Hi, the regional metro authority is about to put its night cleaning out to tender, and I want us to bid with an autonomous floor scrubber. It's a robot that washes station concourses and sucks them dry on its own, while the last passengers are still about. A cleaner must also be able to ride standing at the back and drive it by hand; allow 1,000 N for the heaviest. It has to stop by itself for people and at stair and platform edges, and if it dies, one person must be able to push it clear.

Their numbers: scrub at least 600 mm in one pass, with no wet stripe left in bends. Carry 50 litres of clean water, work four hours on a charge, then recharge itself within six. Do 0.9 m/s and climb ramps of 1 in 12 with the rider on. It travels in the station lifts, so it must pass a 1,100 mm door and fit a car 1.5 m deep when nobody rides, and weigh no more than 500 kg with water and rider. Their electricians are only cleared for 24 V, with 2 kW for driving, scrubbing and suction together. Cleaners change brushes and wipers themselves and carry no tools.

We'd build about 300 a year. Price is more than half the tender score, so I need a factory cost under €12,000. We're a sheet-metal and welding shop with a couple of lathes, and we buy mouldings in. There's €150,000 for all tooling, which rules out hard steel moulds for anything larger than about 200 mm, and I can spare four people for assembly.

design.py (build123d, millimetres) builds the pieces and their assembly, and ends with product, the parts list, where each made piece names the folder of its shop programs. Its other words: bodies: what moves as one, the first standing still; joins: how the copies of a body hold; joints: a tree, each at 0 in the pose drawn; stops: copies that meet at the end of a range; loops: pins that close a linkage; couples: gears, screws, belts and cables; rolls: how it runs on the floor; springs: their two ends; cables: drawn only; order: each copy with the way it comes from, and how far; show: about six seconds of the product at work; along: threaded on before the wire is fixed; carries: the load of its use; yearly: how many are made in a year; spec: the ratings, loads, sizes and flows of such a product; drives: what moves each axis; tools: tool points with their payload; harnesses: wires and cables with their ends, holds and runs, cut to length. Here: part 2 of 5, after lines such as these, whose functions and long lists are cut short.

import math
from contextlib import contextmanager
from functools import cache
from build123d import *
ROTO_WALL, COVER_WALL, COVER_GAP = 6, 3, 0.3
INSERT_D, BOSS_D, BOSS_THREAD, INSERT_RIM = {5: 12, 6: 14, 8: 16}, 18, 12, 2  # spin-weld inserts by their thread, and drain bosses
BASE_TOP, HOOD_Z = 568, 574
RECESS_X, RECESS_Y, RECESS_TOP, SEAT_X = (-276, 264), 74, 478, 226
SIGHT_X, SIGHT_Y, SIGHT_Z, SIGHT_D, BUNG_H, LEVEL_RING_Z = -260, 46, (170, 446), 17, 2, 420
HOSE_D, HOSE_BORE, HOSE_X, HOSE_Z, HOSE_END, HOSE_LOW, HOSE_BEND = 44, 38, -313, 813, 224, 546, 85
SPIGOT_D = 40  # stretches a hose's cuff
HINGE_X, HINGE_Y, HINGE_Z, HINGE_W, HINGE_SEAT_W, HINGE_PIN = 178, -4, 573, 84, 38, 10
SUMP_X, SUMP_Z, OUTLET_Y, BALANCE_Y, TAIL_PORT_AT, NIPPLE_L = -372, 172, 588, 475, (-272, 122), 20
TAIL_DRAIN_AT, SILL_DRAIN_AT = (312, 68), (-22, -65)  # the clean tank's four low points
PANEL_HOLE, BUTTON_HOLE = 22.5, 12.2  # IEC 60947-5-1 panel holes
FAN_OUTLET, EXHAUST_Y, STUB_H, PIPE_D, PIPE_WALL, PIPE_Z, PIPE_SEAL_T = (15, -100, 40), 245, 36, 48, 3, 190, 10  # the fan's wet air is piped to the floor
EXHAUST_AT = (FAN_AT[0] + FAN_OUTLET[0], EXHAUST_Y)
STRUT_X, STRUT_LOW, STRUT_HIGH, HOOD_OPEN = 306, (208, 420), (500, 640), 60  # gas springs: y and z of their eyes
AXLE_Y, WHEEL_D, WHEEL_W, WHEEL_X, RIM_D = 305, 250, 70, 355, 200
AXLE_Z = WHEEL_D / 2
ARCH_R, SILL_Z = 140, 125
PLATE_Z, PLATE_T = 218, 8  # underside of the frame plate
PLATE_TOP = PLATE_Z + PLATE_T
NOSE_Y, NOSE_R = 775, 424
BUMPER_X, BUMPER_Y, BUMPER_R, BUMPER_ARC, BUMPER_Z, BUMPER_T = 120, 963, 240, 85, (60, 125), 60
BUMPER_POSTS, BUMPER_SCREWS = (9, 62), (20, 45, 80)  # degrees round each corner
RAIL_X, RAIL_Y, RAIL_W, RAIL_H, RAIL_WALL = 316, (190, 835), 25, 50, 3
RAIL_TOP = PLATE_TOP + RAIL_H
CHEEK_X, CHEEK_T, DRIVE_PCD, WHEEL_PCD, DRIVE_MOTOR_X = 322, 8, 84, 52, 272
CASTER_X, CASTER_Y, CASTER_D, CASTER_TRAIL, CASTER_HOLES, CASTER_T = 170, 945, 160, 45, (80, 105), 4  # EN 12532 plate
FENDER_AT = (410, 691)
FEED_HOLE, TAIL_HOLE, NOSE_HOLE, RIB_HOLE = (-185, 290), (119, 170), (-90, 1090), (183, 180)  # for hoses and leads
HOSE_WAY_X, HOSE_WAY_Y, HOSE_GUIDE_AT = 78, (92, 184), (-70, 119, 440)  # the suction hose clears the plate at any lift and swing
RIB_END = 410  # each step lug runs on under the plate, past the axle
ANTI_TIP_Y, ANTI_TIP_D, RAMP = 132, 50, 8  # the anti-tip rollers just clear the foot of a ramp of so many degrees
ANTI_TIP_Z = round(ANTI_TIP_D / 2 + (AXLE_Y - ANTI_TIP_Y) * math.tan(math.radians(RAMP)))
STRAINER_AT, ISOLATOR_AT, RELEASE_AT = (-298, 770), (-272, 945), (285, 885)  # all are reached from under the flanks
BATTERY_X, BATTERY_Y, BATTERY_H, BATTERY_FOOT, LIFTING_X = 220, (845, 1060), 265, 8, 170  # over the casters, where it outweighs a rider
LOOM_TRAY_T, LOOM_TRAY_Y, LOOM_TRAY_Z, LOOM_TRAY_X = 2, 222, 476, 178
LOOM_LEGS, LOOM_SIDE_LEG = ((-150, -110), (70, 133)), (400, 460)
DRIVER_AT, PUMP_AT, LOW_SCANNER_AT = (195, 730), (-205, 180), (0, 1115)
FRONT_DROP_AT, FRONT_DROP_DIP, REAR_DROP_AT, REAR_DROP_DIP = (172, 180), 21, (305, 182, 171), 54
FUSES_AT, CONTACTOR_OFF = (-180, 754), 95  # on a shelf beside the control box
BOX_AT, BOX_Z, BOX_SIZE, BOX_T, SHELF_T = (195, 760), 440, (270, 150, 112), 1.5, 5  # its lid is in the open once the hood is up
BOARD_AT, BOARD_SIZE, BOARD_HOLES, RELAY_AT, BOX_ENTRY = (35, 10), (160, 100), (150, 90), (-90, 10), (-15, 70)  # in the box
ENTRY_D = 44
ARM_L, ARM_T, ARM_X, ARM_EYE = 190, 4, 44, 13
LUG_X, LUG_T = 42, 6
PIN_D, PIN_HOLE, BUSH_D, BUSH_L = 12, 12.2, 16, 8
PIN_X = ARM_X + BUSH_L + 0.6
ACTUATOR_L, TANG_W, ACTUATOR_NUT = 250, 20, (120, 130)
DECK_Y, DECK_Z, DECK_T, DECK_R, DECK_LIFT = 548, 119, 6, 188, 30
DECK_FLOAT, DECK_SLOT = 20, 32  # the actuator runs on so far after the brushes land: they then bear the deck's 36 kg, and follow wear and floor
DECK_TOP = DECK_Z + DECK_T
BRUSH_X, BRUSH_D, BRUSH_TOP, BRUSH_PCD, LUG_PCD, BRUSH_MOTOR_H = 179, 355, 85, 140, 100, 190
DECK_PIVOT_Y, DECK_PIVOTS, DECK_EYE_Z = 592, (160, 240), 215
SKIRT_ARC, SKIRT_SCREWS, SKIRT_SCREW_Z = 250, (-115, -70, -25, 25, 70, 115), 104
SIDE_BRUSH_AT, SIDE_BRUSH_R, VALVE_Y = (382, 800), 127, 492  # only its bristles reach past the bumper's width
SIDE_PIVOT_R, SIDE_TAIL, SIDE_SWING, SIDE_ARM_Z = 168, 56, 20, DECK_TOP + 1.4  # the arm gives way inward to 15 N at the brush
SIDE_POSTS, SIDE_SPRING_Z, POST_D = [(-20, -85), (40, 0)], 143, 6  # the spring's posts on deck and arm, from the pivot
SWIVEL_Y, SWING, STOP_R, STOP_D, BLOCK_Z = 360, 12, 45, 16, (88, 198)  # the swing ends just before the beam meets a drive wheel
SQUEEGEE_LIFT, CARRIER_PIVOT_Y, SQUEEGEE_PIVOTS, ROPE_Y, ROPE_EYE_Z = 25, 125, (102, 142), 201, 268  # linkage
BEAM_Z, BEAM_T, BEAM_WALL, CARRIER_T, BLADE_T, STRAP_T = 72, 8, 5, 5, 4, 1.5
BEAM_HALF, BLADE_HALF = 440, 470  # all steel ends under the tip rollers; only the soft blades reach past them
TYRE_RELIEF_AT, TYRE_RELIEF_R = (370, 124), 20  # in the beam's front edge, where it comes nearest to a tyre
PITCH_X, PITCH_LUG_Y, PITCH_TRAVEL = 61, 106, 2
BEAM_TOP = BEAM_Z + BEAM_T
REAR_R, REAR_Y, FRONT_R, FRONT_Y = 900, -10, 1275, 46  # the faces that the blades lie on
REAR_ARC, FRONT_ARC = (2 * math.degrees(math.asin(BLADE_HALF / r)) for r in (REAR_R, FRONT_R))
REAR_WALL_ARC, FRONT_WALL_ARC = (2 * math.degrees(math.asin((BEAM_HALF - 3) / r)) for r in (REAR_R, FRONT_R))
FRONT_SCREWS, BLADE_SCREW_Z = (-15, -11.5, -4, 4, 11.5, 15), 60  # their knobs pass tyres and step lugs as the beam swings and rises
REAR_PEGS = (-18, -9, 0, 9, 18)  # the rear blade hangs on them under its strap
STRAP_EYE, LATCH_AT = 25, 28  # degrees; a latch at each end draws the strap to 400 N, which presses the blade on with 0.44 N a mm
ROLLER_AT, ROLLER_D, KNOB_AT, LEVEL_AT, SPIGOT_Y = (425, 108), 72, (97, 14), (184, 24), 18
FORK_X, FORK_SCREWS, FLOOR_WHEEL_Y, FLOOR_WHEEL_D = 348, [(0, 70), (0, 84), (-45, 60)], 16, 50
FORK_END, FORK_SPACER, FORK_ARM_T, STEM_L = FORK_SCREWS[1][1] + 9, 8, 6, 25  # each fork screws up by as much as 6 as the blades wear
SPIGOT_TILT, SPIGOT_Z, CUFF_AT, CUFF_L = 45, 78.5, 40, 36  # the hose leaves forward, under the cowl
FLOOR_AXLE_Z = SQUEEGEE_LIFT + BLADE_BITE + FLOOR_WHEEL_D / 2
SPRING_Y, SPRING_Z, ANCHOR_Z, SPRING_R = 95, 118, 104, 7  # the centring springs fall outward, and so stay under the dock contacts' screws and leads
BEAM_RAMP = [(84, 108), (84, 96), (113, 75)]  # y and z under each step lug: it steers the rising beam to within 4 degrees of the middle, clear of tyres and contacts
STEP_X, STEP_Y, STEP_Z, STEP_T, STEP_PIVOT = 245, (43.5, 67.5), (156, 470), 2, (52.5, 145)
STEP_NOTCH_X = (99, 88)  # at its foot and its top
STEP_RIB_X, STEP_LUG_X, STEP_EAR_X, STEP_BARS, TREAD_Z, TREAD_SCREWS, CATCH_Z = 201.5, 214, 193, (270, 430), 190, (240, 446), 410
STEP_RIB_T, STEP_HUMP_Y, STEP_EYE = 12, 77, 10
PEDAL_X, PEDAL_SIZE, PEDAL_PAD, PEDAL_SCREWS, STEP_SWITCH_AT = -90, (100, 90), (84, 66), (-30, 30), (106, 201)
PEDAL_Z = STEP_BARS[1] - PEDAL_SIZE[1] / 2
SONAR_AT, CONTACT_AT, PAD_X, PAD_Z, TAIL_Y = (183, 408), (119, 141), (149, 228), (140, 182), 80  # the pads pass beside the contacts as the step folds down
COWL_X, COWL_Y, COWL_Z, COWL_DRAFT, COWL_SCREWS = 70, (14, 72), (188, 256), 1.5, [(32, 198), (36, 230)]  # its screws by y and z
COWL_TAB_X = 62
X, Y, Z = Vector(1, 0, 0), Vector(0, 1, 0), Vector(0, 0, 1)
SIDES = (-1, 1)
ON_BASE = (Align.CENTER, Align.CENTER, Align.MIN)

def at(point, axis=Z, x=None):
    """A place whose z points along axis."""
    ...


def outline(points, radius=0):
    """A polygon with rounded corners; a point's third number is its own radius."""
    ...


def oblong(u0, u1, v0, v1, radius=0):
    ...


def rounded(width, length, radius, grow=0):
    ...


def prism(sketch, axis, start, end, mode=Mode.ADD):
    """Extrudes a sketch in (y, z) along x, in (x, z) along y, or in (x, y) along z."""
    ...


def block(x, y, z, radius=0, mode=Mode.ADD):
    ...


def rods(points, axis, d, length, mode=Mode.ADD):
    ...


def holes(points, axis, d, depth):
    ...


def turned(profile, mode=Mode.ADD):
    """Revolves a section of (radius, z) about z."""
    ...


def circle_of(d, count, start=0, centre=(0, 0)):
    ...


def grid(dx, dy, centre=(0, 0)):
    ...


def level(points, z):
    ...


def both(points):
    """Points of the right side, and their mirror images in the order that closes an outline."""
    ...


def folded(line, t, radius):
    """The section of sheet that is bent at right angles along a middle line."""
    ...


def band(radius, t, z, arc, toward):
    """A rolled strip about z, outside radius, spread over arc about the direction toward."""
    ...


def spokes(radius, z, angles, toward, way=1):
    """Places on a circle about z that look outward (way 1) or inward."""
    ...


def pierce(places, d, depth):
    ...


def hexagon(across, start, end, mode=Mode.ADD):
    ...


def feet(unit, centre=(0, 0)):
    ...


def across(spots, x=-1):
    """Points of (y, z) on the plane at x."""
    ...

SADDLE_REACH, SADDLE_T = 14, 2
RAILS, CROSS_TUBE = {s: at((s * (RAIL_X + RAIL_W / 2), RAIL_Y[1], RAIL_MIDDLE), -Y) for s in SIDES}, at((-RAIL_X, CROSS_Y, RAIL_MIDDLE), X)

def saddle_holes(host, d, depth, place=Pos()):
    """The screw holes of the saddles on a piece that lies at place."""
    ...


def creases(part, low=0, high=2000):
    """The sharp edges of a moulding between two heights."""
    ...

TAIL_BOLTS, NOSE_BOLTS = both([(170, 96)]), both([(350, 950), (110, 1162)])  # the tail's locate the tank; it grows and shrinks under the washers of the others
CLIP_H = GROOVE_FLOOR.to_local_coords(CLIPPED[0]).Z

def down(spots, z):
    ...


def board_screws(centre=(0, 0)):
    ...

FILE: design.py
# ---- Frame
def make_frame_plate():
    cross_y = RAIL_Y[1] - RAIL_W
    with BuildPart() as part:
        with BuildSketch():
            with Locations((0, NOSE_Y)):
                Circle(NOSE_R)
                Rectangle(2 * NOSE_R, NOSE_R, align=(Align.CENTER, Align.MIN), mode=Mode.INTERSECT)
            add(outline(both([(COWL_TAB_X, 46, 4), (COWL_TAB_X, TAIL_Y, 8), (SEAT_X - 7, TAIL_Y, 3), (SEAT_X - 7, 132, 8), (300, 146, 20), (RAIL_X + RAIL_W, 186, 4), (RAIL_X + RAIL_W, 672, 8), (NOSE_R, 678, 12), (NOSE_R, NOSE_Y)])))
            add(outline(both([(255, 472, 20), (255, 645, 20), (66, 645, 8), (66, cross_y, 4)])), mode=Mode.SUBTRACT)  # brush motors and deck arms
            add(outline(both([(HOSE_WAY_X, HOSE_WAY_Y[0], 16), (HOSE_WAY_X, HOSE_WAY_Y[1], 16), (20, HOSE_WAY_Y[1], 6), (20, ROPE_Y + 18, 16)])), mode=Mode.SUBTRACT)  # suction hose and lift rope
            with BuildLine(mode=Mode.PRIVATE) as swing:
                CenterArc((0, SWIVEL_Y), STOP_R, -90 - SWING + 0.3, 2 * SWING - 0.6)
            SlotArc(swing.edge(), STOP_D + 0.6, mode=Mode.SUBTRACT)
        extrude(amount=PLATE_T)
        holes(both([(DRIVE_MOTOR_X, AXLE_Y, 0)]), Z, 82, PLATE_T)
        holes(level([FEED_HOLE, NOSE_HOLE, *both([TAIL_HOLE])], 0), Z, 36, PLATE_T)
        holes(level([ISOLATOR_AT, *both([RELEASE_AT])], 0), Z, PANEL_HOLE, PLATE_T)
        saddle_holes("plate", 5, PLATE_T, Pos(0, 0, PLATE_Z))
        holes([(*EXHAUST_AT, 0)], Z, PIPE_D + 0.4, PLATE_T)
        holes(level([*TAIL_BOLTS, FENDER_AT], 0), Z, 9, PLATE_T)
        for x, y in NOSE_BOLTS:  # slots that point at the middle of the tail's bolts
            with BuildSketch(), Locations((x, y)):
                SlotOverall(17, 10, rotation=math.degrees(math.atan2(y - TAIL_BOLTS[0][1], x)))
            extrude(amount=PLATE_T, mode=Mode.SUBTRACT)
        holes(level([*(p for s in SIDES for p in grid(*CASTER_HOLES, (s * CASTER_X, CASTER_Y))), *feet("battery", (0, sum(BATTERY_Y) / 2))], 0), Z, 8, PLATE_T)
        units = [("driver", p) for p in both([DRIVER_AT])] + [("pump", PUMP_AT), ("scanner", LOW_SCANNER_AT), ("strainer", STRAINER_AT)]
        holes(level([*circle_of(50, 4, 45, (0, SWIVEL_Y)), *LOOM_FEET, *(p for unit in units for p in feet(*unit))], 0), Z, 6, PLATE_T)
    return part.part


def frame_tube(length):
    with BuildSketch() as section:
        Rectangle(RAIL_W, RAIL_H)
        Rectangle(RAIL_W - 2 * RAIL_WALL, RAIL_H - 2 * RAIL_WALL, mode=Mode.SUBTRACT)
    extrude(section.sketch, length)


def make_frame_rail():
    with BuildPart() as part:
        frame_tube(RAIL_Y[1] - RAIL_Y[0])
        for place in RAILS.values():  # one rail serves either side
            saddle_holes("rails", 5, RAIL_WALL + 1, place)
    return part.part


def make_cross_tube():
    with BuildPart() as part:
        frame_tube(2 * RAIL_X)
        saddle_holes("cross tube", 5, RAIL_WALL + 1, CROSS_TUBE)  # they vent it while it is welded
    return part.part


def make_wheel_cheek():
    top = PLATE_Z - AXLE_Z
    with BuildPart() as part:
        prism(outline([(-115, top), (-52, -52, 20), (52, -52, 20), (88, top)]), "x", 0, CHEEK_T)
        holes([(0, 0, 0)], X, 55.3, CHEEK_T)
        holes(across(circle_of(DRIVE_PCD, 4, 45), 0), X, 9, CHEEK_T)
    return part.part


def make_deck_mast():
    y, front, top = DECK_PIVOT_Y + ARM_L, RAIL_Y[1] - RAIL_W, DECK_EYE_Z + ACTUATOR_L
    with BuildPart() as part:
        prism(outline([(y - 18, 142, 10), (front, 142, 10), (front, 400, 60), (700, top + 18, 60), (DECK_Y - 18, top + 18, 16), (DECK_Y - 18, top - 18, 16), (680, top - 34, 50), (y - 18, 350, 50)]), "x", 0, LUG_T)
        holes(across([*((y, z) for z in DECK_PIVOTS), (DECK_Y, top)], 0), X, PIN_HOLE, LUG_T)
        saddle_holes("mast", 5, LUG_T, Pos(-LUG_X, 0))
    return part.part


def make_lift_post():
    height = ROPE_EYE_Z + ACTUATOR_L - PLATE_TOP
    with BuildPart() as part:
        prism(outline([(-11, 0), (29, 0), (23, 100), (23, height + 16, 14), (-23, height + 16, 14), (-23, 100)]), "x", 0, LUG_T)
        holes([(0, 0, height)], X, PIN_HOLE, LUG_T)
        saddle_holes("post", 5, LUG_T, Pos(LUG_X - LUG_T, ROPE_Y, PLATE_TOP))
    return part.part


def make_lift_guide():
    with BuildPart() as part:
        Box(2 * (LUG_X - LUG_T), 46, LUG_T, align=ON_BASE)
        holes([(0, 0, 0)], Z, 32.8, LUG_T)
    return part.part


def make_strut_post():
    height = STRUT_LOW[1] - RAIL_TOP
    with BuildPart() as part:
        prism(outline([(-16, 0), (70, 0), (14, height + 15, 12), (-16, height + 15, 12)]), "x", 0, CHEEK_T)
        holes([(0, 0, height)], X, 8, CHEEK_T)
    return part.part


def make_step_lug():
    y, z = STEP_PIVOT
    leg = [*((*p, 4) for p in BEAM_RAMP), (ANTI_TIP_Y - 16, ANTI_TIP_Z - 16, 14), (ANTI_TIP_Y + 15, ANTI_TIP_Z - 16, 14), (ANTI_TIP_Y + 42, 126, 30)]
    rib = [(AXLE_Y + 55, 162, 30), (RIB_END, PLATE_Z - 12, 6), (RIB_END, PLATE_Z)]
    with BuildPart() as part:
        prism(outline([(y - STEP_EYE, z - STEP_EYE, 9.5), (y + 8, z - STEP_EYE), *leg, *rib, (76, PLATE_Z), (76, z + 18, 4), (y - STEP_EYE, z + STEP_EYE - 2, 10)]), "x", 0, CHEEK_T)
        holes([(0, y, z)], X, 10.2, CHEEK_T)
        holes([(0, SPRING_Y, ANCHOR_Z)], X, 8, CHEEK_T)
        holes([(0, ANTI_TIP_Y, ANTI_TIP_Z)], X, 10, CHEEK_T)
        holes([(0, *RIB_HOLE)], X, 36, CHEEK_T)
        saddle_holes("rib", 5, CHEEK_T, Pos(-STEP_LUG_X - CHEEK_T, 0))
    return part.part


ANTI_TIP_ROLLER = [(6.1, -9.7), (ANTI_TIP_D / 2 - 2, -9.7), (ANTI_TIP_D / 2, -7.7), (ANTI_TIP_D / 2, 7.7), (ANTI_TIP_D / 2 - 2, 9.7), (6.1, 9.7)]


def make_anti_tip_roller():
    return round_piece(ANTI_TIP_ROLLER)


def drop_sensor(point, normal, outward, dip):
    """The place of a drop sensor on an upright plate; it looks along its y."""
    beam = outward * math.cos(math.radians(dip)) - Z * math.sin(math.radians(dip))
    return at(point, normal, beam.cross(normal))


def front_drop(side):
    """On the outer face of a bumper post, in the post's own frame."""
    return drop_sensor((FRONT_DROP_AT[0], -side * CHEEK_T / 2, FRONT_DROP_AT[1]), Y * -side, X, FRONT_DROP_DIP)


def rear_drop(side):
    return drop_sensor((side * REAR_DROP_AT[0], *REAR_DROP_AT[1:]), -Y, X * side, REAR_DROP_DIP)


def make_sensor_tab():
    x, y, z = REAR_DROP_AT
    with BuildPart() as part:
        prism(outline([(x - 29, PLATE_Z), (x - 29, z - 28, 6), (x + 29, z + 4, 6), (x + 29, PLATE_Z)]), "y", -LUG_T / 2, LUG_T / 2)
        pierce([Pos(0, -y) * rear_drop(1) * p for p in down(feet("drop sensor"), 0)], 6, LUG_T)
    return part.part


def make_strainer_guard():
    with BuildPart() as part:  # it shields the bowl from ahead and from the flank; a hand reaches it from below and behind
        prism(folded([(34, 52), (-52, 52), (-52, -10)], ARM_T, ARM_T), "z", -100, 0)
    return part.part


def make_step_ear():
    y, z = STEP_PIVOT
    with BuildPart() as part:  # with the lug it holds the step's pin in double shear
        prism(outline([(y - STEP_EYE, z - STEP_EYE, 9.5), (TAIL_Y, z - STEP_EYE), (TAIL_Y, z + 42), (TAIL_Y - 6, z + 42), (y + 4, z + 13, 4), (y - STEP_EYE, z + STEP_EYE - 2, 10)]), "x", 0, CHEEK_T)
        holes([(0, y, z)], X, 10.2, CHEEK_T)
    return part.part


def shelf_leg(y, x):
    """The leg of a shelf whose middle lies at y, down the front of the cross tube."""
    leg, foot = RAIL_Y[1] - y, PLATE_TOP - BOX_Z
    prism(folded([(leg - 20, -SHELF_T / 2), (leg + SHELF_T / 2, -SHELF_T / 2), (leg + SHELF_T / 2, foot)], SHELF_T, SHELF_T), "x", *x)
    return leg


def make_fuse_shelf():
    x, y = FUSES_AT
    with BuildPart() as part:
        leg = shelf_leg(y, (-120, -20))
        block((-138, 64), (-74, leg - SHELF_T - 1), (-SHELF_T, 0), 6)
        holes([(u - x, v - y, 0) for u, v in feet("driver", (-DRIVER_AT[0], DRIVER_AT[1]))[:2]], -Z, 18, SHELF_T)  # a key reaches the motor driver's screws through here
        holes([(-v, u, 0) for u, v in (*feet("fuses"), *feet("contactor", (0, CONTACTOR_OFF)))], -Z, 6, SHELF_T)
    return part.part


def make_box_shelf():
    with BuildPart() as part:
        leg = shelf_leg(BOX_AT[1], (10, 110))
        block((-130, 130), (-69, leg - SHELF_T - 1), (-SHELF_T, 0), 6)
        block((-112, 112), (-44, 35), (-SHELF_T, 0), 8, Mode.SUBTRACT)  # a key reaches the motor driver's screws through here
        holes(level(feet("box"), 0), -Z, 5, SHELF_T)
        saddle_holes("shelf", 5, SHELF_T, Pos(*BOX_AT, BOX_Z))
    return part.part


def make_tail_plate():
    x, z = CONTACT_AT
    stop = STEP_PIVOT[1] + STEP_Y[1] - STEP_PIVOT[0]  # the step's heel bears under this edge
    with BuildPart() as part:
        prism(outline([(x - 31, PLATE_Z), (x - 31, z - 12, 4), (x + 31, z - 12, 4), (x + 40, stop, 4), (STEP_LUG_X, stop), (STEP_LUG_X, PLATE_Z)]), "y", -LUG_T / 2, LUG_T / 2)
        holes([(x + s * 19, -LUG_T / 2, z) for s in SIDES], Y, 5.5, LUG_T)
        holes([(x, -LUG_T / 2, z)], Y, 14, LUG_T)
        holes([(STEP_SWITCH_AT[0], -LUG_T / 2, STEP_SWITCH_AT[1])], Y, 12, LUG_T)
        holes([(x + 30, -LUG_T / 2, 180)], Y, 24, LUG_T)  # lead of the range sensor
    return part.part


BAND_R, BUMPER_MIDDLE = BUMPER_R - LUG_T, sum(BUMPER_Z) / 2
BUMPER_LEAD = Vector(60, BUMPER_R, BUMPER_MIDDLE)


def corner(side, angle):
    """A place at the centre of a bumper's corner, with x pointing outward at angle from the side."""
    return Pos(side * BUMPER_X, 0) * Rot(0, 0, 90 - side * (90 - angle))


def round_nose(section):
    """Runs a section of (radius, z) across the nose and round both corners."""
    prism(section, "x", -BUMPER_X, BUMPER_X)
    for place in (corner(1, 90 - BUMPER_ARC), corner(-1, 90)):
        revolve(place * (Plane.XZ * section), Axis(place.position, Z), BUMPER_ARC)


def bumper_screws():
    return [corner(s, a) * at((BAND_R, 0, BUMPER_MIDDLE), -X) for s in SIDES for a in BUMPER_SCREWS]


def make_bumper_band():
    with BuildPart() as part:
        round_nose(oblong(BAND_R, BUMPER_R, *BUMPER_Z))
        pierce(bumper_screws(), 6.6, LUG_T + 1)
        holes([BUMPER_LEAD], -Y, 20, LUG_T)
    return part.part


def make_bumper_post():
    with BuildPart() as part:  # the low scanner looks out between the posts, over the bumper
        prism(outline([(150, PLATE_Z), (192, PLATE_Z), (BAND_R, BUMPER_Z[1]), (BAND_R, BUMPER_Z[0] + 6), (BAND_R - 20, BUMPER_Z[0] + 6, 6), (150, 152, 10)]), "y", -CHEEK_T / 2, CHEEK_T / 2)
        pierce([front_drop(1) * p for p in down(feet("drop sensor"), 0)], 6, CHEEK_T)
    return part.part


# ---- Wheels. Sections are (radius, z), z outward from the cheek but for tyre and rim
SEAT_R = 23.49  # 47 N7, for bearings 6005
HOUSING = [(SEAT_R, -7), (24, -7.5), (27, -7.5), (27.5, -7), (27.5, 0), (52, 0), (52, 10), (31, 10), (31, 65), (30, 66), (24, 66), (SEAT_R, 65.5), (SEAT_R, 47), (20.5, 47), (20.5, 4), (SEAT_R, 4)]
AXLE = [(0, -93), (9, -93), (9.99, -92), (9.99, -7.5), (12, -7.5), (12.505, -7), (12.505, 59), (15, 59), (15, 68), (35, 68), (35, 78), (14.98, 78), (14.98, 85), (14, 86), (0, 86)]
BEARING_SPACER = [(12.6, 0), (15.5, 0), (15.5, 43), (12.6, 43)]
RIM = [(15, 78), (90, 78), (92, 35), (RIM_D / 2 - 1, 35), (RIM_D / 2, 36), (RIM_D / 2, 100), (RIM_D / 2 - 1, 101), (92, 101), (84, 88), (15, 88)]
TYRE = [(RIM_D / 2 - 3, 0), (WHEEL_D / 2, 0, 10), (WHEEL_D / 2, WHEEL_W, 10), (RIM_D / 2 - 3, WHEEL_W), (RIM_D / 2 - 3, WHEEL_W - 2), (RIM_D / 2 - 1, WHEEL_W - 2), (RIM_D / 2, WHEEL_W - 3),
        (RIM_D / 2, 3), (RIM_D / 2 - 1, 2), (RIM_D / 2 - 3, 2)]  # vulcanised onto the rim, and over its edges
AXLE_KEY, BRUSH_KEY = (-50, 50), (16, 22)  # middle and length
SHAFT_R, KEY_W, KEY_DEPTH, KEYWAY_DEPTH, HUB_L = 10, 6, 3.5, 2.8, 32  # DIN 6885 A


def round_piece(section):
    with BuildPart() as part:
        turned(section)
    return part.part


def key_seat(middle, length):
    with BuildSketch(Plane.YZ.offset(SHAFT_R - KEY_DEPTH)) as seat, Locations((0, middle)):
        SlotOverall(length, KEY_W, rotation=90)
    extrude(seat.sketch, KEY_W, mode=Mode.SUBTRACT)


def keyway(start, end):
    block((0, SHAFT_R + KEYWAY_DEPTH), (-KEY_W / 2, KEY_W / 2), (start, end), mode=Mode.SUBTRACT)


def tapped_end(z, way):
    """M8, 18 deep, in a shaft's end."""
    holes([(0, 0, z)], way, 8, 18)
    holes([(0, 0, z)], way, 6.8, 21)


def make_bearing_housing():
    with BuildPart() as part:
        turned(HOUSING)
        holes(level(circle_of(DRIVE_PCD, 4, 45), 0), Z, 9, 10)
    return part.part


def make_axle():
    with BuildPart() as part:
        turned(AXLE)
        key_seat(*AXLE_KEY)
        tapped_end(AXLE[0][1], Z)
        holes(level(circle_of(WHEEL_PCD, 4), 68), Z, 8, 10)
    return part.part


def make_bearing_spacer():
    return round_piece(BEARING_SPACER)


def make_rim():
    with BuildPart() as part:
        turned(RIM)
        holes(level(circle_of(WHEEL_PCD, 4), 78), Z, 9, 10)
    return part.part


def make_tyre():
    return round_piece(TYRE)


# ---- Lift arms and their pins
def headed_pin(d, grip, groove, clip):
    r = d / 2 - 0.04
    return [(0, 3), (r + 2.5, 3), (r + 3, 2.5), (r + 3, 0), (r, 0), (r, -grip), (groove / 2, -grip), (groove / 2, -grip - clip), (r, -grip - clip), (r, -grip - 4), (r - 1, -grip - 5), (0, -grip - 5)]


HINGE_GRIP = HINGE_W + HINGE_SEAT_W + 0.8
LINK_PIN, HINGE_PIN_SECTION = headed_pin(PIN_D, 2 * PIN_X, 9, 1.15), headed_pin(HINGE_PIN, HINGE_GRIP, 8, 1.05)  # grooves for DIN 6799 clips
ACTUATOR_PIN_X = LUG_X + 0.6
ACTUATOR_PIN = headed_pin(PIN_D, 2 * ACTUATOR_PIN_X, 9, 1.15)
PITCH_PIN = [(0, -PITCH_X - 8), (5, -PITCH_X - 8), (PIN_D / 2 - 0.04, -PITCH_X - 7), (PIN_D / 2 - 0.04, PITCH_X + 7), (5, PITCH_X + 8), (0, PITCH_X + 8)]
BUSH_CLOSES = 0.05  # a side, as an acetal bush is pressed in
ARM_BUSH = [(PIN_D / 2 + BUSH_CLOSES, -1.4), (11, -1.4), (11, 0), (BUSH_D / 2 + 0.04, 0), (BUSH_D / 2 + 0.04, BUSH_L - 0.5), (BUSH_D / 2 - 0.5, BUSH_L), (PIN_D / 2 + BUSH_CLOSES, BUSH_L)]
SPACER_L = LUG_X - LUG_T - TANG_W / 2 - 0.4
PIN_SPACER = [(PIN_HOLE / 2, 0), (9, 0), (9, SPACER_L), (PIN_HOLE / 2, SPACER_L)]


def make_lift_arm():
    x, top = ARM_X + ARM_T / 2, ARM_EYE + 2 * ARM_T + 1
    with BuildPart() as part:
        prism(folded([(-x, -ARM_EYE), (-x, top - ARM_T / 2), (x, top - ARM_T / 2), (x, -ARM_EYE)], ARM_T, ARM_T), "y", -ARM_EYE, ARM_L + ARM_EYE)
        side = [(-ARM_EYE, -ARM_EYE, 12), (ARM_L + ARM_EYE, -ARM_EYE, 12), (ARM_L + ARM_EYE, ARM_EYE, 12), (ARM_L - 32, ARM_EYE - 2, 2), (ARM_L - 32, top), (32, top), (32, ARM_EYE - 2, 2), (-ARM_EYE, ARM_EYE, 12)]
        prism(outline(side), "x", -60, 60, Mode.INTERSECT)
        holes(across([(0, 0), (ARM_L, 0)], -60), X, BUSH_D, 120)
        holes([(0, ROPE_Y - CARRIER_PIVOT_Y, top)], -Z, 5, ARM_T)  # the lift rope's nipple hangs here
    return part.part


def make_link_pin():
    return round_piece(LINK_PIN)


def make_pitch_pin():
    with BuildPart() as part:
        turned(PITCH_PIN)
        holes([(-PIN_D, 0, s * PITCH_X) for s in SIDES], X, 6, 2 * PIN_D)
    return part.part


def make_actuator_pin():
    return round_piece(ACTUATOR_PIN)


def make_hinge_pin():
    return round_piece(HINGE_PIN_SECTION)


def make_arm_bush():
    return round_piece(ARM_BUSH)


def make_pin_spacer():
    return round_piece(PIN_SPACER)


SIDE_ARM_L = math.dist(SIDE_BRUSH_AT, (BRUSH_X, DECK_Y)) - SIDE_PIVOT_R
SIDE_ARM_ANGLE = math.degrees(math.atan2(SIDE_BRUSH_AT[1] - DECK_Y, SIDE_BRUSH_AT[0] - BRUSH_X))
SIDE_PIVOT = Pos(BRUSH_X, DECK_Y) * Rot(0, 0, SIDE_ARM_ANGLE) * Pos(SIDE_PIVOT_R, 0)  # x runs along the arm
SIDE_SPRING_L = math.dist(*SIDE_POSTS) - POST_D
SIDE_SPRING = SIDE_PIVOT * at((*SIDE_POSTS[0], SIDE_SPRING_Z), Vector(SIDE_POSTS[1]) - Vector(SIDE_POSTS[0]), Z) * Pos(0, 0, POST_D / 2)
BRUSH_HUB = [(16, -14), (24, -14), (25, -13), (25, 0), (65, 0), (65, 10), (22, 10), (22, HUB_L - 1), (21, HUB_L), (SHAFT_R + 0.5, HUB_L), (SHAFT_R, HUB_L - 0.5), (SHAFT_R, 0), (16, 0)]
FLAP = Pos(408, 588, SILL_Z) * Rot(0, 0, 10)  # its front end; it flares out past the wheel
FLAP_SCREWS = (-15, -65, -115)
HUB_MAGNETS = [*circle_of(LUG_PCD, 3, 40), *circle_of(LUG_PCD, 3, 80)]


def make_deck_plate():
    with BuildPart() as part:
        with BuildSketch():
            with Locations(*both([(BRUSH_X, 0)])):
                Circle(DECK_R)
            Rectangle(2 * BRUSH_X, 220)
        extrude(amount=DECK_T)
        holes(both([(BRUSH_X, 0, 0)]), Z, 50.3, DECK_T)
        holes(both([(90, VALVE_Y - DECK_Y, 0)]), Z, 11, DECK_T)  # the nozzles
        holes(level([*both(circle_of(BRUSH_PCD, 4, 45, (BRUSH_X, 0))), *feet("valve", (0, VALVE_Y - DECK_Y))], 0), Z, 6, DECK_T)
        for spot, d in (((0, 0), 10), ((-SIDE_TAIL, 0), 6), (SIDE_POSTS[0], 6)):  # the side arm's pivot, stop and spring
            pierce([Pos(0, -DECK_Y) * SIDE_PIVOT * Pos(*spot)], d, DECK_T)
        saddle_holes("deck", 5, DECK_T, Pos(0, DECK_Y, DECK_Z))
    return part.part


def make_deck_cheek():
    with BuildPart() as part:
        prism(outline([(DECK_Y - 26, DECK_TOP), (DECK_PIVOT_Y + 17, DECK_TOP), (DECK_PIVOT_Y + 17, DECK_PIVOTS[1] + 17, 14), (DECK_Y - 18, DECK_PIVOTS[1] + 8, 14)]), "x", 0, LUG_T)
        holes([(0, DECK_PIVOT_Y, z) for z in DECK_PIVOTS], X, PIN_HOLE, LUG_T)
        with BuildSketch(Plane.YZ), Locations((DECK_Y, DECK_EYE_Z - DECK_SLOT / 2)):  # the deck floats in this slot
            SlotCenterToCenter(DECK_SLOT, PIN_HOLE, rotation=90)
        extrude(amount=LUG_T, mode=Mode.SUBTRACT)
    return part.part


def make_brush_hub():
    with BuildPart() as part:
        turned(BRUSH_HUB)
        keyway(0, HUB_L)
        holes(level(circle_of(LUG_PCD, 3), 0), Z, 8, 10)  # driving pins
        holes(level(HUB_MAGNETS, 0), Z, 15.5, 3)
    return part.part


def make_deck_band():
    with BuildPart() as part:
        band(DECK_R - 8, 5, (88, DECK_Z), SKIRT_ARC, 0)
        pierce(spokes(DECK_R, SKIRT_SCREW_Z, SKIRT_SCREWS, 0), 5, 10)
    return part.part


def make_deck_skirt():
    with BuildPart() as part:
        band(DECK_R - 3, 3, (DECK_LIFT + 6, DECK_Z - 1), SKIRT_ARC, 0)
        pierce(spokes(DECK_R, SKIRT_SCREW_Z, SKIRT_SCREWS, 0), 5.5, 8)
    return part.part


def make_skirt_strap():
    with BuildPart() as part:
        band(DECK_R, STRAP_T, (SKIRT_SCREW_Z - 10, SKIRT_SCREW_Z + 10), SKIRT_ARC - 8, 0)
        pierce(spokes(DECK_R, SKIRT_SCREW_Z, SKIRT_SCREWS, 0), 5.5, 8)
    return part.part


def make_side_arm():
    with BuildPart() as part:
        with BuildSketch():
            add(outline([(-SIDE_TAIL - 14, -16, 10), (SIDE_ARM_L, -30), (SIDE_ARM_L, 30), (-SIDE_TAIL - 10, 32, 10)]))
            with Locations((SIDE_ARM_L, 0)):
                Circle(36)
            with BuildLine(mode=Mode.PRIVATE) as swing:
                CenterArc((0, 0), SIDE_TAIL, 180.2 - SIDE_SWING, SIDE_SWING - 0.4)
            SlotArc(swing.edge(), 8.4, mode=Mode.SUBTRACT)  # the tail screw holds the arm down, and ends its swing
        extrude(amount=DECK_T)
        holes([(0, 0, 0)], Z, BUSH_D, DECK_T)
        holes([(SIDE_ARM_L, 0, 0)], Z, 24, DECK_T)
        holes(level(circle_of(50, 3, -SIDE_ARM_ANGLE, (SIDE_ARM_L, 0)), 0), Z, 6.6, DECK_T)
        holes(level(SIDE_POSTS[1:], 0), Z, 6, DECK_T)
    return part.part


def make_side_spring():
    return make_ring(10.4, 14, SIDE_SPRING_L)


def flap_bolts():
    return [(-20, y, 0) for y in (-35, -95)]


def make_flap_bracket():
    with BuildPart() as part:
        prism(folded([(-32, -1.5), (-1.5, -1.5), (-1.5, -30)], 3, 3), "y", -130, 0)
        holes([(0, y, -20) for y in FLAP_SCREWS], -X, 5.5, 3)
        holes(flap_bolts(), -Z, 6.6, 3)
        block((-40, SILL_DRAIN_AT[0] + 10), (SILL_DRAIN_AT[1] - 12, SILL_DRAIN_AT[1] + 12), (-3, 0), 6, Mode.SUBTRACT)
    return part.part


def make_side_flap():
    with BuildPart() as part:
        prism(outline([(0, -6), (-135, -6), (-232, -50), (-205, -100), (0, -100)], 5), "x", 0, 4)
        holes([(0, y, -20) for y in FLAP_SCREWS], X, 5.5, 4)
    return part.part

def make_flap_strap():
    with BuildPart() as part:
        prism(oblong(-126, -4, -28, -12, 3), "x", 0, STRAP_T)
        holes([(0, y, -20) for y in FLAP_SCREWS], X, 5.5, STRAP_T)
    return part.part


# ---- Squeegee
REAR_CENTRE, FRONT_CENTRE = Pos(0, REAR_Y + REAR_R), Pos(0, FRONT_Y + FRONT_R)
POST_END, POST_COLLAR, POST_FLANGE = BLOCK_Z[0] - 2.3 - PLATE_Z, BLOCK_Z[1] + 2.3 - PLATE_Z, 9
SWIVEL_POST = [(0, POST_END), (9, POST_END), (9.96, POST_END + 1), (9.96, POST_COLLAR), (15, POST_COLLAR), (15, -POST_FLANGE), (35, -POST_FLANGE), (35, 0), (0, 0)]
SWIVEL_BUSH = [(10 + BUSH_CLOSES, -2), (16, -2), (16, 0), (12.54, 0), (12.54, 19.5), (12, 20), (10 + BUSH_CLOSES, 20)]
GUIDE_ROLLER = [(5.1, 0), (ROLLER_D / 2 - 3, 0), (ROLLER_D / 2, 3), (ROLLER_D / 2, 16), (ROLLER_D / 2 - 3, 19), (12, 19), (12, 15.6), (5.1, 15.6)]
FLOOR_WHEEL = [(4.1, -9.5), (FLOOR_WHEEL_D / 2 - 3, -9.5), (FLOOR_WHEEL_D / 2, -6), (FLOOR_WHEEL_D / 2, 6), (FLOOR_WHEEL_D / 2 - 3, 9.5), (4.1, 9.5)]
ADAPTOR_X, ADAPTOR_Y, ADAPTOR_H, ADAPTOR_SCREWS = 52, (-27, 30), 24, both([(61, SPIGOT_Y)])
SPIGOT = Pos(0, 0, SPIGOT_Z - BEAM_TOP) * Rot(-SPIGOT_TILT, 0, 0)  # on the adaptor
CUFF = Pos(0, SPIGOT_Y, BEAM_TOP) * SPIGOT * Pos(0, 0, CUFF_AT)
SPRING_RUN, SPRING_FALL = STEP_LUG_X - LUG_X, SPRING_Z - ANCHOR_Z
SPRING_END = SPRING_R * SPRING_FALL / SPRING_RUN
CENTRING_L = math.hypot(SPRING_RUN, SPRING_FALL) - 2 * SPRING_END
CENTRING = {s: at((s * LUG_X, SPRING_Y, SPRING_Z), (s * SPRING_RUN, 0, -SPRING_FALL)) * Pos(0, 0, SPRING_END) for s in SIDES}


def make_swivel_post():
    with BuildPart() as part:
        turned(SWIVEL_POST)
        tapped_end(POST_END, Z)
        holes(level(circle_of(50, 4, 45), 0), -Z, 6.6, POST_FLANGE)
    return part.part


def make_swivel_block():
    y = CARRIER_PIVOT_Y + ARM_L - SWIVEL_Y
    with BuildPart() as part:
        block((-LUG_X, LUG_X), (-59, 21), BLOCK_Z)
        holes([(0, 0, BLOCK_Z[0])], Z, 25, 110)
        holes([(-LUG_X, y, z) for z in SQUEEGEE_PIVOTS], X, PIN_D, 2 * LUG_X)
        holes([(0, -STOP_R, BLOCK_Z[1])], -Z, STOP_D, 24)
    return part.part


def make_swivel_bush():
    return round_piece(SWIVEL_BUSH)


def make_carrier_plate():
    x, y = KNOB_AT
    with BuildPart() as part:  # the beam pulls out of the open slots if it snags
        prism(outline(both([(70, 56, 6), (70, 0, 4), (x - 4.5, 0, 2), (x - 4.5, y + 4.5, 4), (x + 4.5, y + 4.5, 4), (x + 4.5, 0, 2), (x + 26, 0, 6), (x + 26, 60, 15), (72, 100, 20), (72, 146, 8)])), "z", 0, CARRIER_T)
    return part.part


def make_carrier_cheek():
    foot, top = BEAM_TOP + CARRIER_T, SQUEEGEE_PIVOTS[1] + 15
    with BuildPart() as part:
        prism(outline([(72, foot), (CARRIER_PIVOT_Y + 15, foot), (CARRIER_PIVOT_Y + 15, top, 12), (CARRIER_PIVOT_Y - 15, top, 12), (82, 126, 10)]), "x", 0, LUG_T)
        holes([(0, CARRIER_PIVOT_Y, SQUEEGEE_PIVOTS[1])], X, PIN_HOLE, LUG_T)
        holes([(0, SPRING_Y, SPRING_Z)], X, 8, LUG_T)
        with BuildSketch(Plane.YZ), Locations((CARRIER_PIVOT_Y, SQUEEGEE_PIVOTS[0])):
            SlotCenterToCenter(2 * PITCH_TRAVEL, PIN_HOLE)
        extrude(amount=LUG_T, mode=Mode.SUBTRACT)
    return part.part


def make_pitch_lug():
    foot, z = BEAM_TOP + CARRIER_T, SQUEEGEE_PIVOTS[0]
    with BuildPart() as part:
        prism(outline(both([(8.5, foot), (8.5, z + 8.5, 8)])), "y", 0, CARRIER_T)
        holes([(0, 0, z)], Y, 6.4, CARRIER_T)
    return part.part


def make_centring_spring():
    return make_ring(11.2, 2 * SPRING_R, CENTRING_L)


def make_beam_plate():
    over = BLADE_T + STRAP_T
    with BuildPart() as part:
        with BuildSketch() as plan:
            with Locations(REAR_CENTRE):
                Circle(REAR_R + over)
            with Locations(FRONT_CENTRE):
                Circle(FRONT_R - over, mode=Mode.SUBTRACT)
            Rectangle(2 * BEAM_HALF, 400, mode=Mode.INTERSECT)
            fillet(plan.vertices().filter_by(lambda corner: abs(corner.X) > BEAM_HALF - 1), 8)
            with Locations((0, SPIGOT_Y)):
                SlotOverall(66, 28, mode=Mode.SUBTRACT)
            with Locations(*both([TYRE_RELIEF_AT])):
                Circle(TYRE_RELIEF_R, mode=Mode.SUBTRACT)
        extrude(amount=BEAM_T)
        holes(level(both([ROLLER_AT, KNOB_AT]), 0), Z, 8, BEAM_T)
        holes(level([*ADAPTOR_SCREWS, *both([(FORK_X + x, y) for x, y in FORK_SCREWS])], 0), Z, 5, BEAM_T)
    return part.part


def beam_strip(radius, t, z, arc, screws=(), hole=0, notches=0):
    with BuildPart() as part:
        band(radius, t, z, arc, -90)
        if screws:
            pierce(spokes(radius, BLADE_SCREW_Z, screws, -90), hole, 8)
        if notches:  # they let the water in
            with Locations(*spokes(radius, z[0], [arc * ((k + 0.5) / notches - 0.5) for k in range(notches)], -90)):
                Box(8, 20, 16, mode=Mode.SUBTRACT)
    return part.part


def make_rear_wall():
    return beam_strip(REAR_R - BEAM_WALL, BEAM_WALL, (46, BEAM_Z), REAR_WALL_ARC, (-LATCH_AT, *REAR_PEGS, LATCH_AT), 6.2)


def make_front_wall():
    return beam_strip(FRONT_R, BEAM_WALL, (46, BEAM_Z), FRONT_WALL_ARC, FRONT_SCREWS, 6)


def make_rear_blade():
    return beam_strip(REAR_R, BLADE_T, (SQUEEGEE_LIFT, BEAM_Z), REAR_ARC + 0.5, (-LATCH_AT, *REAR_PEGS, LATCH_AT), 6.2)


def make_front_blade():
    return beam_strip(FRONT_R - BLADE_T, BLADE_T, (SQUEEGEE_LIFT, BEAM_Z), FRONT_ARC, FRONT_SCREWS, 6.6, notches=8)


def make_rear_strap():
    return beam_strip(REAR_R + BLADE_T, STRAP_T, (49, BEAM_Z - 0.5), 2 * STRAP_EYE + 1.5, (-STRAP_EYE, STRAP_EYE), 6.2)


def make_front_strap():
    return beam_strip(FRONT_R - BLADE_T - STRAP_T, STRAP_T, (49, BEAM_Z - 0.5), FRONT_WALL_ARC - 1, FRONT_SCREWS, 6.6)


def make_suction_adaptor():
    reach = CUFF_AT + 27
    with BuildPart() as part:
        block((-ADAPTOR_X, ADAPTOR_X), ADAPTOR_Y, (0, ADAPTOR_H), 10)
        fillet(part.faces().sort_by(Axis.Z)[-1].edges(), 5)
        block((-ADAPTOR_X - 16, ADAPTOR_X + 16), (-14, 14), (0, 4), 8)
        with Locations(SPIGOT):  # for the cuff of 38 mm hose
            Cylinder(SPIGOT_D / 2 - 0.2, reach, align=ON_BASE)
            Cylinder(17, reach, align=ON_BASE, mode=Mode.SUBTRACT)
        split(bisect_by=Plane.XY)
        extrude(oblong(6 - ADAPTOR_X, ADAPTOR_X - 6, ADAPTOR_Y[0] + 5, ADAPTOR_Y[1] - 5, 18), ADAPTOR_H - 4, taper=30, mode=Mode.SUBTRACT)  # gathers the air from the beam's slot
        holes([(x, 0, 0) for x, _ in ADAPTOR_SCREWS], Z, 5.5, 4)
    return part.part


def make_wheel_fork():
    axle = FLOOR_AXLE_Z - BEAM_TOP
    with BuildPart() as part:
        prism(folded([(-11, axle - 10), (-11, 1), (11, 1), (11, axle - 10)], 2, 2), "y", -12, 12)
        prism(outline(both([(12, axle - 10, 10), (12, 3)])), "x", -13, 13, Mode.INTERSECT)
        holes([(-13, 0, axle)], X, 8.2, 26)
    return part.part


def make_fork_arm():
    (x, y), tail, half = FORK_SCREWS[2], FLOOR_WHEEL_Y - 12, FORK_ARM_T / 2
    with BuildPart() as part:
        prism(outline([(-12, tail, 11), (12, tail, 11), (12, FORK_END), (-12, FORK_END), (x - 9, y + 7), (x - 9, y - 10), (-12, y - 6)], 3), "z", -half, half)
        holes(level(FORK_SCREWS, -half), Z, 5.5, FORK_ARM_T)
        holes([(0, FLOOR_WHEEL_Y, -half)], Z, 8, FORK_ARM_T)
    return part.part


def make_guide_roller():
    return round_piece(GUIDE_ROLLER)


def make_floor_wheel():
    return round_piece(FLOOR_WHEEL)


# ---- Step and tail
def step_sheet(bottom, y):
    """The outline of the step, with the cowl's notch and the finger scoop."""
    (foot, top), notch = STEP_NOTCH_X, COWL_Z[1] + 6
    prism(outline(both([(top, notch, 16), (foot + (top - foot) * (bottom - STEP_Z[0]) / (notch - STEP_Z[0]), bottom, 4), (STEP_X, bottom, 8), (STEP_X, STEP_Z[1], 34)])), "y", y, y + STEP_T)
    holes([(0, y, STEP_Z[1] + 190)], Y, 2 * 214, STEP_T)


def make_step_panel():
    with BuildPart() as part:
        step_sheet(STEP_Z[0], -STEP_T)
        holes(both([(SONAR_AT[0], 0, SONAR_AT[1])]), -Y, PANEL_HOLE, STEP_T)
    return part.part


def make_step_tread():
    with BuildPart() as part:
        step_sheet(TREAD_Z, 0)
        prism(Pos(PEDAL_X, PEDAL_Z) * rounded(*PEDAL_PAD, 8, 1), "y", 0, STEP_T, Mode.SUBTRACT)
        holes(both([(STEP_RIB_X + STEP_RIB_T / 2, 0, z) for z in TREAD_SCREWS]), Y, 4.5, STEP_T)
    return part.part


def make_step_rib():
    (back, face), heel, end = STEP_Y, sum(STEP_PIVOT) - TAIL_Y - LUG_T - 0.5, STEP_Z[1] - 14
    hump = [(face, heel + 9, 4), (STEP_HUMP_Y, heel + 21, 8), (STEP_HUMP_Y, TREAD_Z - 18, 12), (face, TREAD_Z - 4, 8)]
    with BuildPart() as part:
        prism(outline([(back, heel + 16, 8), (face - 12, heel, 4), (face, heel), *hump, (face, end), (back, end)]), "x", 0, STEP_RIB_T)
        holes([(0, *STEP_PIVOT)], X, 10.2, STEP_RIB_T)
        holes([(STEP_RIB_T / 2, face, z) for z in TREAD_SCREWS], -Y, 4, 8)
        holes([(STEP_RIB_T / 2, face, z) for z in TREAD_SCREWS], -Y, 3.3, 9.5)
    return part.part


def make_step_bar():  # carries the tread from rib to rib
    with BuildPart() as part:
        block((-STEP_RIB_X, STEP_RIB_X), STEP_Y, (0, LUG_T))
        holes([(PEDAL_X + x, sum(STEP_Y) / 2, 0) for x in PEDAL_SCREWS], Z, 5.5, LUG_T)
        for s in SIDES:  # leads of the range sensors
            block((s * SONAR_AT[0] - 6, s * SONAR_AT[0] + 6), (STEP_Y[1] - 9, STEP_Y[1] + 5), (0, LUG_T), 4, Mode.SUBTRACT)
    return part.part


def make_step_pad():
    with BuildPart() as part:
        prism(oblong(0, PAD_X[1] - PAD_X[0], *PAD_Z, 3), "y", -8, 0)
    return part.part


def cowl_form(less):
    """The cowl's outside, or the room so much inside it."""
    (tail, nose), (low, top) = COWL_Y, COWL_Z
    with BuildPart() as form:
        extrude(Plane.XY.offset(low) * oblong(less - COWL_X, COWL_X - less, tail + less, nose), top - less - low, taper=COWL_DRAFT)
        fillet(form.faces().sort_by(Axis.Z)[-1].edges().sort_by(Axis.Y)[0], 40 - less)
        fillet([e for e in creases(form.part, low + 1) if e.center().Y < nose - 5], 5 - less)
    return form.part


COWL_TABS = {s: Pos(s * (COWL_X - COVER_WALL - ARM_T / 2), 0, COWL_Z[0]) * Rot(0, -s * COWL_DRAFT, 0) * Pos(0, 0, -COWL_Z[0]) for s in SIDES}  # they lean with the cowl's draft


def cowl_screws():
    return [tab * at((s * (ARM_T / 2 + COVER_WALL), y, z), X * s) for s, tab in COWL_TABS.items() for y, z in COWL_SCREWS]


def cowl_moulding():
    with BuildPart() as part:
        add(cowl_form(0))
        add(cowl_form(COVER_WALL), mode=Mode.SUBTRACT)
    return part.part


def make_hose_cowl():
    with BuildPart() as part:
        add(cowl_moulding())
        pierce(cowl_screws(), 4.5, COVER_WALL + 1)
    return part.part


def make_cowl_tab():
    with BuildPart() as part:
        prism(outline([(25, COWL_Z[0] + 3), (42, COWL_Z[0] + 3), (70, PLATE_Z - 6), (70, PLATE_TOP + 6), (29, 238)], 4), "x", -ARM_T / 2, ARM_T / 2)
        holes(across(COWL_SCREWS, -ARM_T / 2), X, 4, ARM_T)
    return part.part


# ---- Electrics
def pan(length, width, height):
    """An open box folded from one sheet, with relieved corners."""
    x, y, gap = length / 2 - BOX_T / 2, width / 2 - BOX_T / 2, 2 * BOX_T + 0.5
    prism(folded([(-x, height), (-x, BOX_T / 2), (x, BOX_T / 2), (x, height)], BOX_T, BOX_T), "y", gap - width / 2, width / 2 - gap)
    prism(folded([(-y, height), (-y, BOX_T / 2), (y, BOX_T / 2), (y, height)], BOX_T, BOX_T), "x", gap - length / 2, length / 2 - gap)


LID_SCREW_X, LID_SCREW_Z, LID_PLAY, STANDOFFS = 70, 12, 1, [*board_screws(BOARD_AT), *feet("relay", RELAY_AT)]
LID_SCREWS = both([(LID_SCREW_X, -BOX_SIZE[1] / 2, BOX_SIZE[2] + 2 * BOX_T - LID_SCREW_Z)])


def make_control_box():
    with BuildPart() as part:
        pan(*BOX_SIZE)
        holes(level(feet("box"), 0), Z, 5.5, BOX_T)
        holes(level(STANDOFFS, 0), Z, 4.2, BOX_T)
        holes([(BOX_ENTRY[0], -BOX_SIZE[1] / 2, BOX_ENTRY[1])], Y, ENTRY_D, BOX_T)
        holes(LID_SCREWS, Y, 4.2, BOX_T)
    return part.part


def make_box_lid():
    length, width = (v + 2 * BOX_T + LID_PLAY for v in BOX_SIZE[:2])
    with BuildPart() as part:
        pan(length, width, 19)
        holes(both([(LID_SCREW_X, width / 2, LID_SCREW_Z)]), -Y, 3.4, BOX_T)
    return part.part


LOOM_FEET = [*((sum(x) / 2, LOOM_TRAY_Y - 15) for x in LOOM_LEGS), (LOOM_TRAY_X + 15, sum(LOOM_SIDE_LEG) / 2)]


def make_loom_tray():
    """It carries the looms across the rear of the bay, and their plug pairs clear of the wet."""
    t, x, y = LOOM_TRAY_T, LOOM_TRAY_X, LOOM_TRAY_Y
    top, foot = LOOM_TRAY_Z + t / 2, PLATE_TOP + t / 2
    with BuildPart() as part:
        prism(outline([(-212, y + 9), (140, y + 9), (140, 290), (x - 9, 320), (x - 9, 470), (-40, 470), (-40, 385), (-212, 385)], 4), "z", LOOM_TRAY_Z, LOOM_TRAY_Z + t)
        for leg in LOOM_LEGS:
            prism(folded([(y + 13, top), (y, top), (y, foot), (y - 25, foot)], t, t), "x", *leg)
        prism(folded([(x - 13, top), (x, top), (x, foot), (x + 25, foot)], t, t), "y", *LOOM_SIDE_LEG)
        holes(level(LOOM_FEET, PLATE_TOP), Z, 7, t)
        saddle_holes("loom tray", 5.5, t)
    return part.part


BUSBAR_X, BUSBAR_L, TERMINAL_H, FUSES_H, COVER_KNOBS = 14, 62, 70, 92, both([(30, 0)])


def make_terminal_cover():
    with BuildPart() as part:
        block((-80, 80), (-58, CONTACTOR_OFF + 32), (0, 2), 10)
        holes(level(COVER_KNOBS, 0), Z, 6.6, 2)
    return part.part


def make_busbar():
    with BuildPart() as part:
        block((-10, 10), (-BUSBAR_L - 10, 10), (0, 3), 3)
        holes([(0, 0, 0), (0, -BUSBAR_L, 0)], Z, 6.6, 3)
    return part.part


# ---- Standard parts
PITCH = {3: 0.5, 4: 0.7, 5: 0.8, 6: 1, 8: 1.25, 10: 1.5}
HEADS = {"Cap screw": {3: (5.5, 3, 2.5), 5: (8.5, 5, 4), 6: (10, 6, 5), 8: (13, 8, 6)}, "Button screw": {3: (5.7, 1.65, 2), 4: (7.6, 2.2, 2.5), 5: (9.5, 2.75, 3), 6: (10.5, 3.3, 4), 8: (14, 4.4, 5)},
         "Countersunk screw": {6: (13.44, 0, 4)}, "Tapping screw": {2.9: (5.5, 2.4, 1.5)}}  # across, high, key
NORMS = {"Cap screw": "ISO4762", "Button screw": "ISO7380", "Countersunk screw": "ISO10642", "Tapping screw": "TAPPING"}


def make_screw(kind, d, length):
    across, high, key = HEADS[kind][d]
    r, rim = d / 2, across / 2
    head = {"Cap screw": [(r, 0), (rim, 0), (rim, high * 0.9), (rim * 0.9, high)], "Countersunk screw": [(r, r - rim), (rim, 0)]}.get(kind, [(r, 0), (rim, 0), (rim, high * 0.2), (rim * 0.8, high * 0.65), (rim * 0.5, high)])
    tip = [(0.4, -length), (r, 0.8 * d - length)] if kind == "Tapping screw" else [(r * 0.8, -length), (r, r * 0.2 - length)]
    with BuildPart() as part:
        turned([(0, -length), *tip, *head, (0, high)])
        hexagon(key, high - (0.55 * high or 2.5), high, Mode.SUBTRACT)
    return part.part


SHOULDERS = {8: (11, 13, 5.5), 10: (13, 16, 7), 12: (16, 18, 9)}  # ISO 7379: length of thread, head and its height


def make_shoulder_screw(d, length):
    thread, head, high = SHOULDERS[d]
    with BuildPart() as part:
        turned([(0, -length - thread), (d / 2 - 1, -length - thread), (d / 2 - 1, -length), (d / 2 - 0.02, -length), (d / 2 - 0.02, 0), (head / 2, 0), (head / 2, high, 0.6), (0, high)])
        hexagon(d / 2, high / 2, high, Mode.SUBTRACT)
    return part.part


def make_ring(bore, outside, length):
    return round_piece([(bore / 2, 0), (outside / 2, 0), (outside / 2, length), (bore / 2, length)])


def make_dowel(d, length):
    return round_piece([(0, 0), (d / 2 - 0.6, 0), (d / 2, 0.6), (d / 2, length - 0.6), (d / 2 - 0.6, length), (0, length)])


def make_nut(d, across, high):
    with BuildPart() as part:
        hexagon(across, 0, high)
        holes([(0, 0, 0)], Z, d, high)
    return part.part


def make_e_clip(groove, outside, t):
    with BuildPart() as part:
        add(make_ring(groove, outside, t))
        block((0, outside), (-0.42 * groove, 0.42 * groove), (0, t), mode=Mode.SUBTRACT)
    return part.part


def make_key(length):
    with BuildPart() as part:
        with BuildSketch(Plane.YZ):
            SlotOverall(length - 0.2, KEY_W - 0.02, rotation=90)
        extrude(amount=KEY_W)
    return part.part


def weld_in(d, length):
    """The outside of a polyethylene fitting that is spun into its countersunk hole until the two fuse."""
    return [(d / 2 - 1, -length), (d / 2, 1 - length), (d / 2, -INSERT_RIM), (d / 2 + INSERT_RIM - 0.4, -0.4), (d / 2, 0)]


def make_insert(d):
    return round_piece([(0, -18), *weld_in(INSERT_D[d], 18), (d / 2, 0), (d / 2, -15), (0, -15)])


def make_drain_boss():
    return round_piece([(BOSS_THREAD / 2, -9), *weld_in(BOSS_D, 9), (BOSS_THREAD / 2, 0)])


def make_clinch_nut():
    return round_piece([(1.5, -0.9), (2.1, -0.9), (2.1, 0), (3.15, 0), (3.15, 1.5), (1.5, 1.5)])


def make_step_magnet():
    return round_piece([(0, -8), (3, -8), (3, 0), (8, 0), (8, 4.5), (0, 4.5)])


def make_spring_anchor():
    with BuildPart() as part:
        hexagon(13, 0, 6.5)
        turned([(0, -15), (3, -15), (3, -CHEEK_T), (4, -CHEEK_T), (4, 14), (0, 14)])
        holes([(-3, 0, -11.5)], X, 2.5, 6)  # for the spring's hook
    return part.part


def make_spring_post(eye):
    with BuildPart() as part:
        hexagon(10, 0, 3)
        rods([(0, 0, -DECK_T)], Z, POST_D, DECK_T + eye + 4)
        holes([(-POST_D, 0, eye)], X, 2.5, 2 * POST_D)  # for the spring's hook
    return part.part


def make_weld_stud(d, length):
    return round_piece([(0, 0), (d / 2, 0), (d / 2, length - 0.6), (d / 2 - 0.6, length), (0, length)])


def make_hose_nipple():
    with BuildPart() as part:
        hexagon(17, 0, 6)
        turned([(0, -9), (BOSS_THREAD / 2, -9), (BOSS_THREAD / 2, 0), (7.5, 0), (7.5, NIPPLE_L), (0, NIPPLE_L)])
        holes([(0, 0, -9)], Z, 7, NIPPLE_L + 9)
    return part.part


def make_drain_plug():
    with BuildPart() as part:
        turned([(0, -9), (BOSS_THREAD / 2, -9), (BOSS_THREAD / 2, 0), (8.5, 0), (8.5, 3), (0, 3)])
        hexagon(6, -4, 3, Mode.SUBTRACT)
    return part.part


def make_strap_latch():
    """z runs along its catch pin from the blade's face, x toward the strap."""
    r = REAR_R + BLADE_T
    foot = Pos(0, 0, -r) * Rot(0, LATCH_AT - STRAP_EYE, 0) * Pos(0, 0, r + STRAP_T)
    with BuildPart() as part:
        prism(outline([(-12, 0), (12, 0), (12, 9, 3), (-12, 9, 3)]), "y", -11, 11)  # lever
        extrude(foot * rounded(12, 10, 3), 7)  # hook
        rods([foot.position], -Plane(foot).z_dir, 6, STRAP_T - 0.1)
        rods([(0, 0, 5)], (foot * Pos(0, 0, 4)).position - Z * 5, 4, foot.position.X)  # draw screw
        holes([(0, 0, 0)], Z, 6, 9)
    return part.part


def make_hose_clamp():
    with BuildPart() as part:
        rods([(0, 0, -4.5)], Z, HOSE_D + 1.4, 9)
        rods([(HOSE_D / 2 + 4.5, -12, 0)], Y, 8.4, 24)  # worm
        holes([(0, 0, -6)], Z, HOSE_D, 12)
    return part.part


def make_hose_clip():
    seat = CLIP_H - HOSE_D / 2
    with BuildPart() as part:
        block((-9, 9), (-10, 10), (0, CLIP_H))
        rods([(-9, 0, CLIP_H)], X, HOSE_D + 5, 18)
        holes([(-9, 0, CLIP_H)], X, HOSE_D, 18)
        prism(outline(both([(14, CLIP_H), (23, CLIP_H + 28)])), "x", -9, 9, Mode.SUBTRACT)
        turned([(0, 0), (3.3, 0), (3.3, seat - 3.45), (6.75, seat), (6.75, CLIP_H), (0, CLIP_H)], Mode.SUBTRACT)
    return part.part


def make_grommet(t, hole=36):
    r = hole / 2
    return round_piece([(r - 4, -2), (r, -2), (r + 1.5, 0), (r, 0), (r, t), (r + 3, t), (r + 3, t + 2), (r - 4, t + 2)])


def make_bung(stem, hole):
    """Squeezed between a fitting's stem and its hole in a tank."""
    return round_piece([(stem / 2 - 0.3, -ROTO_WALL), (hole / 2 - 0.3, -ROTO_WALL), (hole / 2 + 0.08, 1 - ROTO_WALL), (hole / 2 + 0.08, 0), (hole / 2 + 1, 0), (hole / 2 + 1, BUNG_H), (stem / 2 - 0.3, BUNG_H)])


def make_buffer():
    return round_piece([(0, HOOD_Z - BASE_TOP), (11, HOOD_Z - BASE_TOP, 2), (12, 0), (4.5, 0), (4.5, -ROTO_WALL), (5.5, -ROTO_WALL), (4, -ROTO_WALL - 4), (0, -ROTO_WALL - 4)])


def make_tie_mount():
    with BuildPart() as part:
        block((-12, 12), (-12, 12), (0, 2), 2)
        block((-5, 5), (-6, 6), (2, 6))
        block((-5, 5), (-3, 3), (2, 4.2), mode=Mode.SUBTRACT)
    return part.part


def make_cable_saddle():
    with BuildPart() as part:
        block((-6, SADDLE_REACH + 6), (-6, 6), (0, SADDLE_T), 3)
        block((SADDLE_REACH - 5, SADDLE_REACH + 5), (-5, 5), (SADDLE_T, 6))
        block((SADDLE_REACH - 5, SADDLE_REACH + 5), (-3, 3), (SADDLE_T, 4.2), mode=Mode.SUBTRACT)
        holes([(0, 0, 0)], Z, 5.3, SADDLE_T)
    return part.part


def lobed(d, z, count=6):
    with BuildSketch(Plane.XY.offset(z[0])) as grip:
        Circle(d / 2)
        with Locations(*circle_of(1.14 * d, count)):
            Circle(0.17 * d, mode=Mode.SUBTRACT)
        fillet(grip.vertices(), d / 20)
    extrude(grip.sketch, z[1] - z[0])


def make_star_knob(d, thread, length, high):
    with BuildPart() as part:
        turned([(0, -length), (thread / 2, -length), (thread / 2, 0), (d / 5, 0), (d / 5, high, 2), (0, high)])
        lobed(d, (high * 0.4, high * 0.9))
    return part.part


# ---- Bought drives and running gear
RELEASE_EYE, ABUTMENT = 312, 14  # the eye of a brake's lever over the axle, and the seat of its cable outside the motor's axis
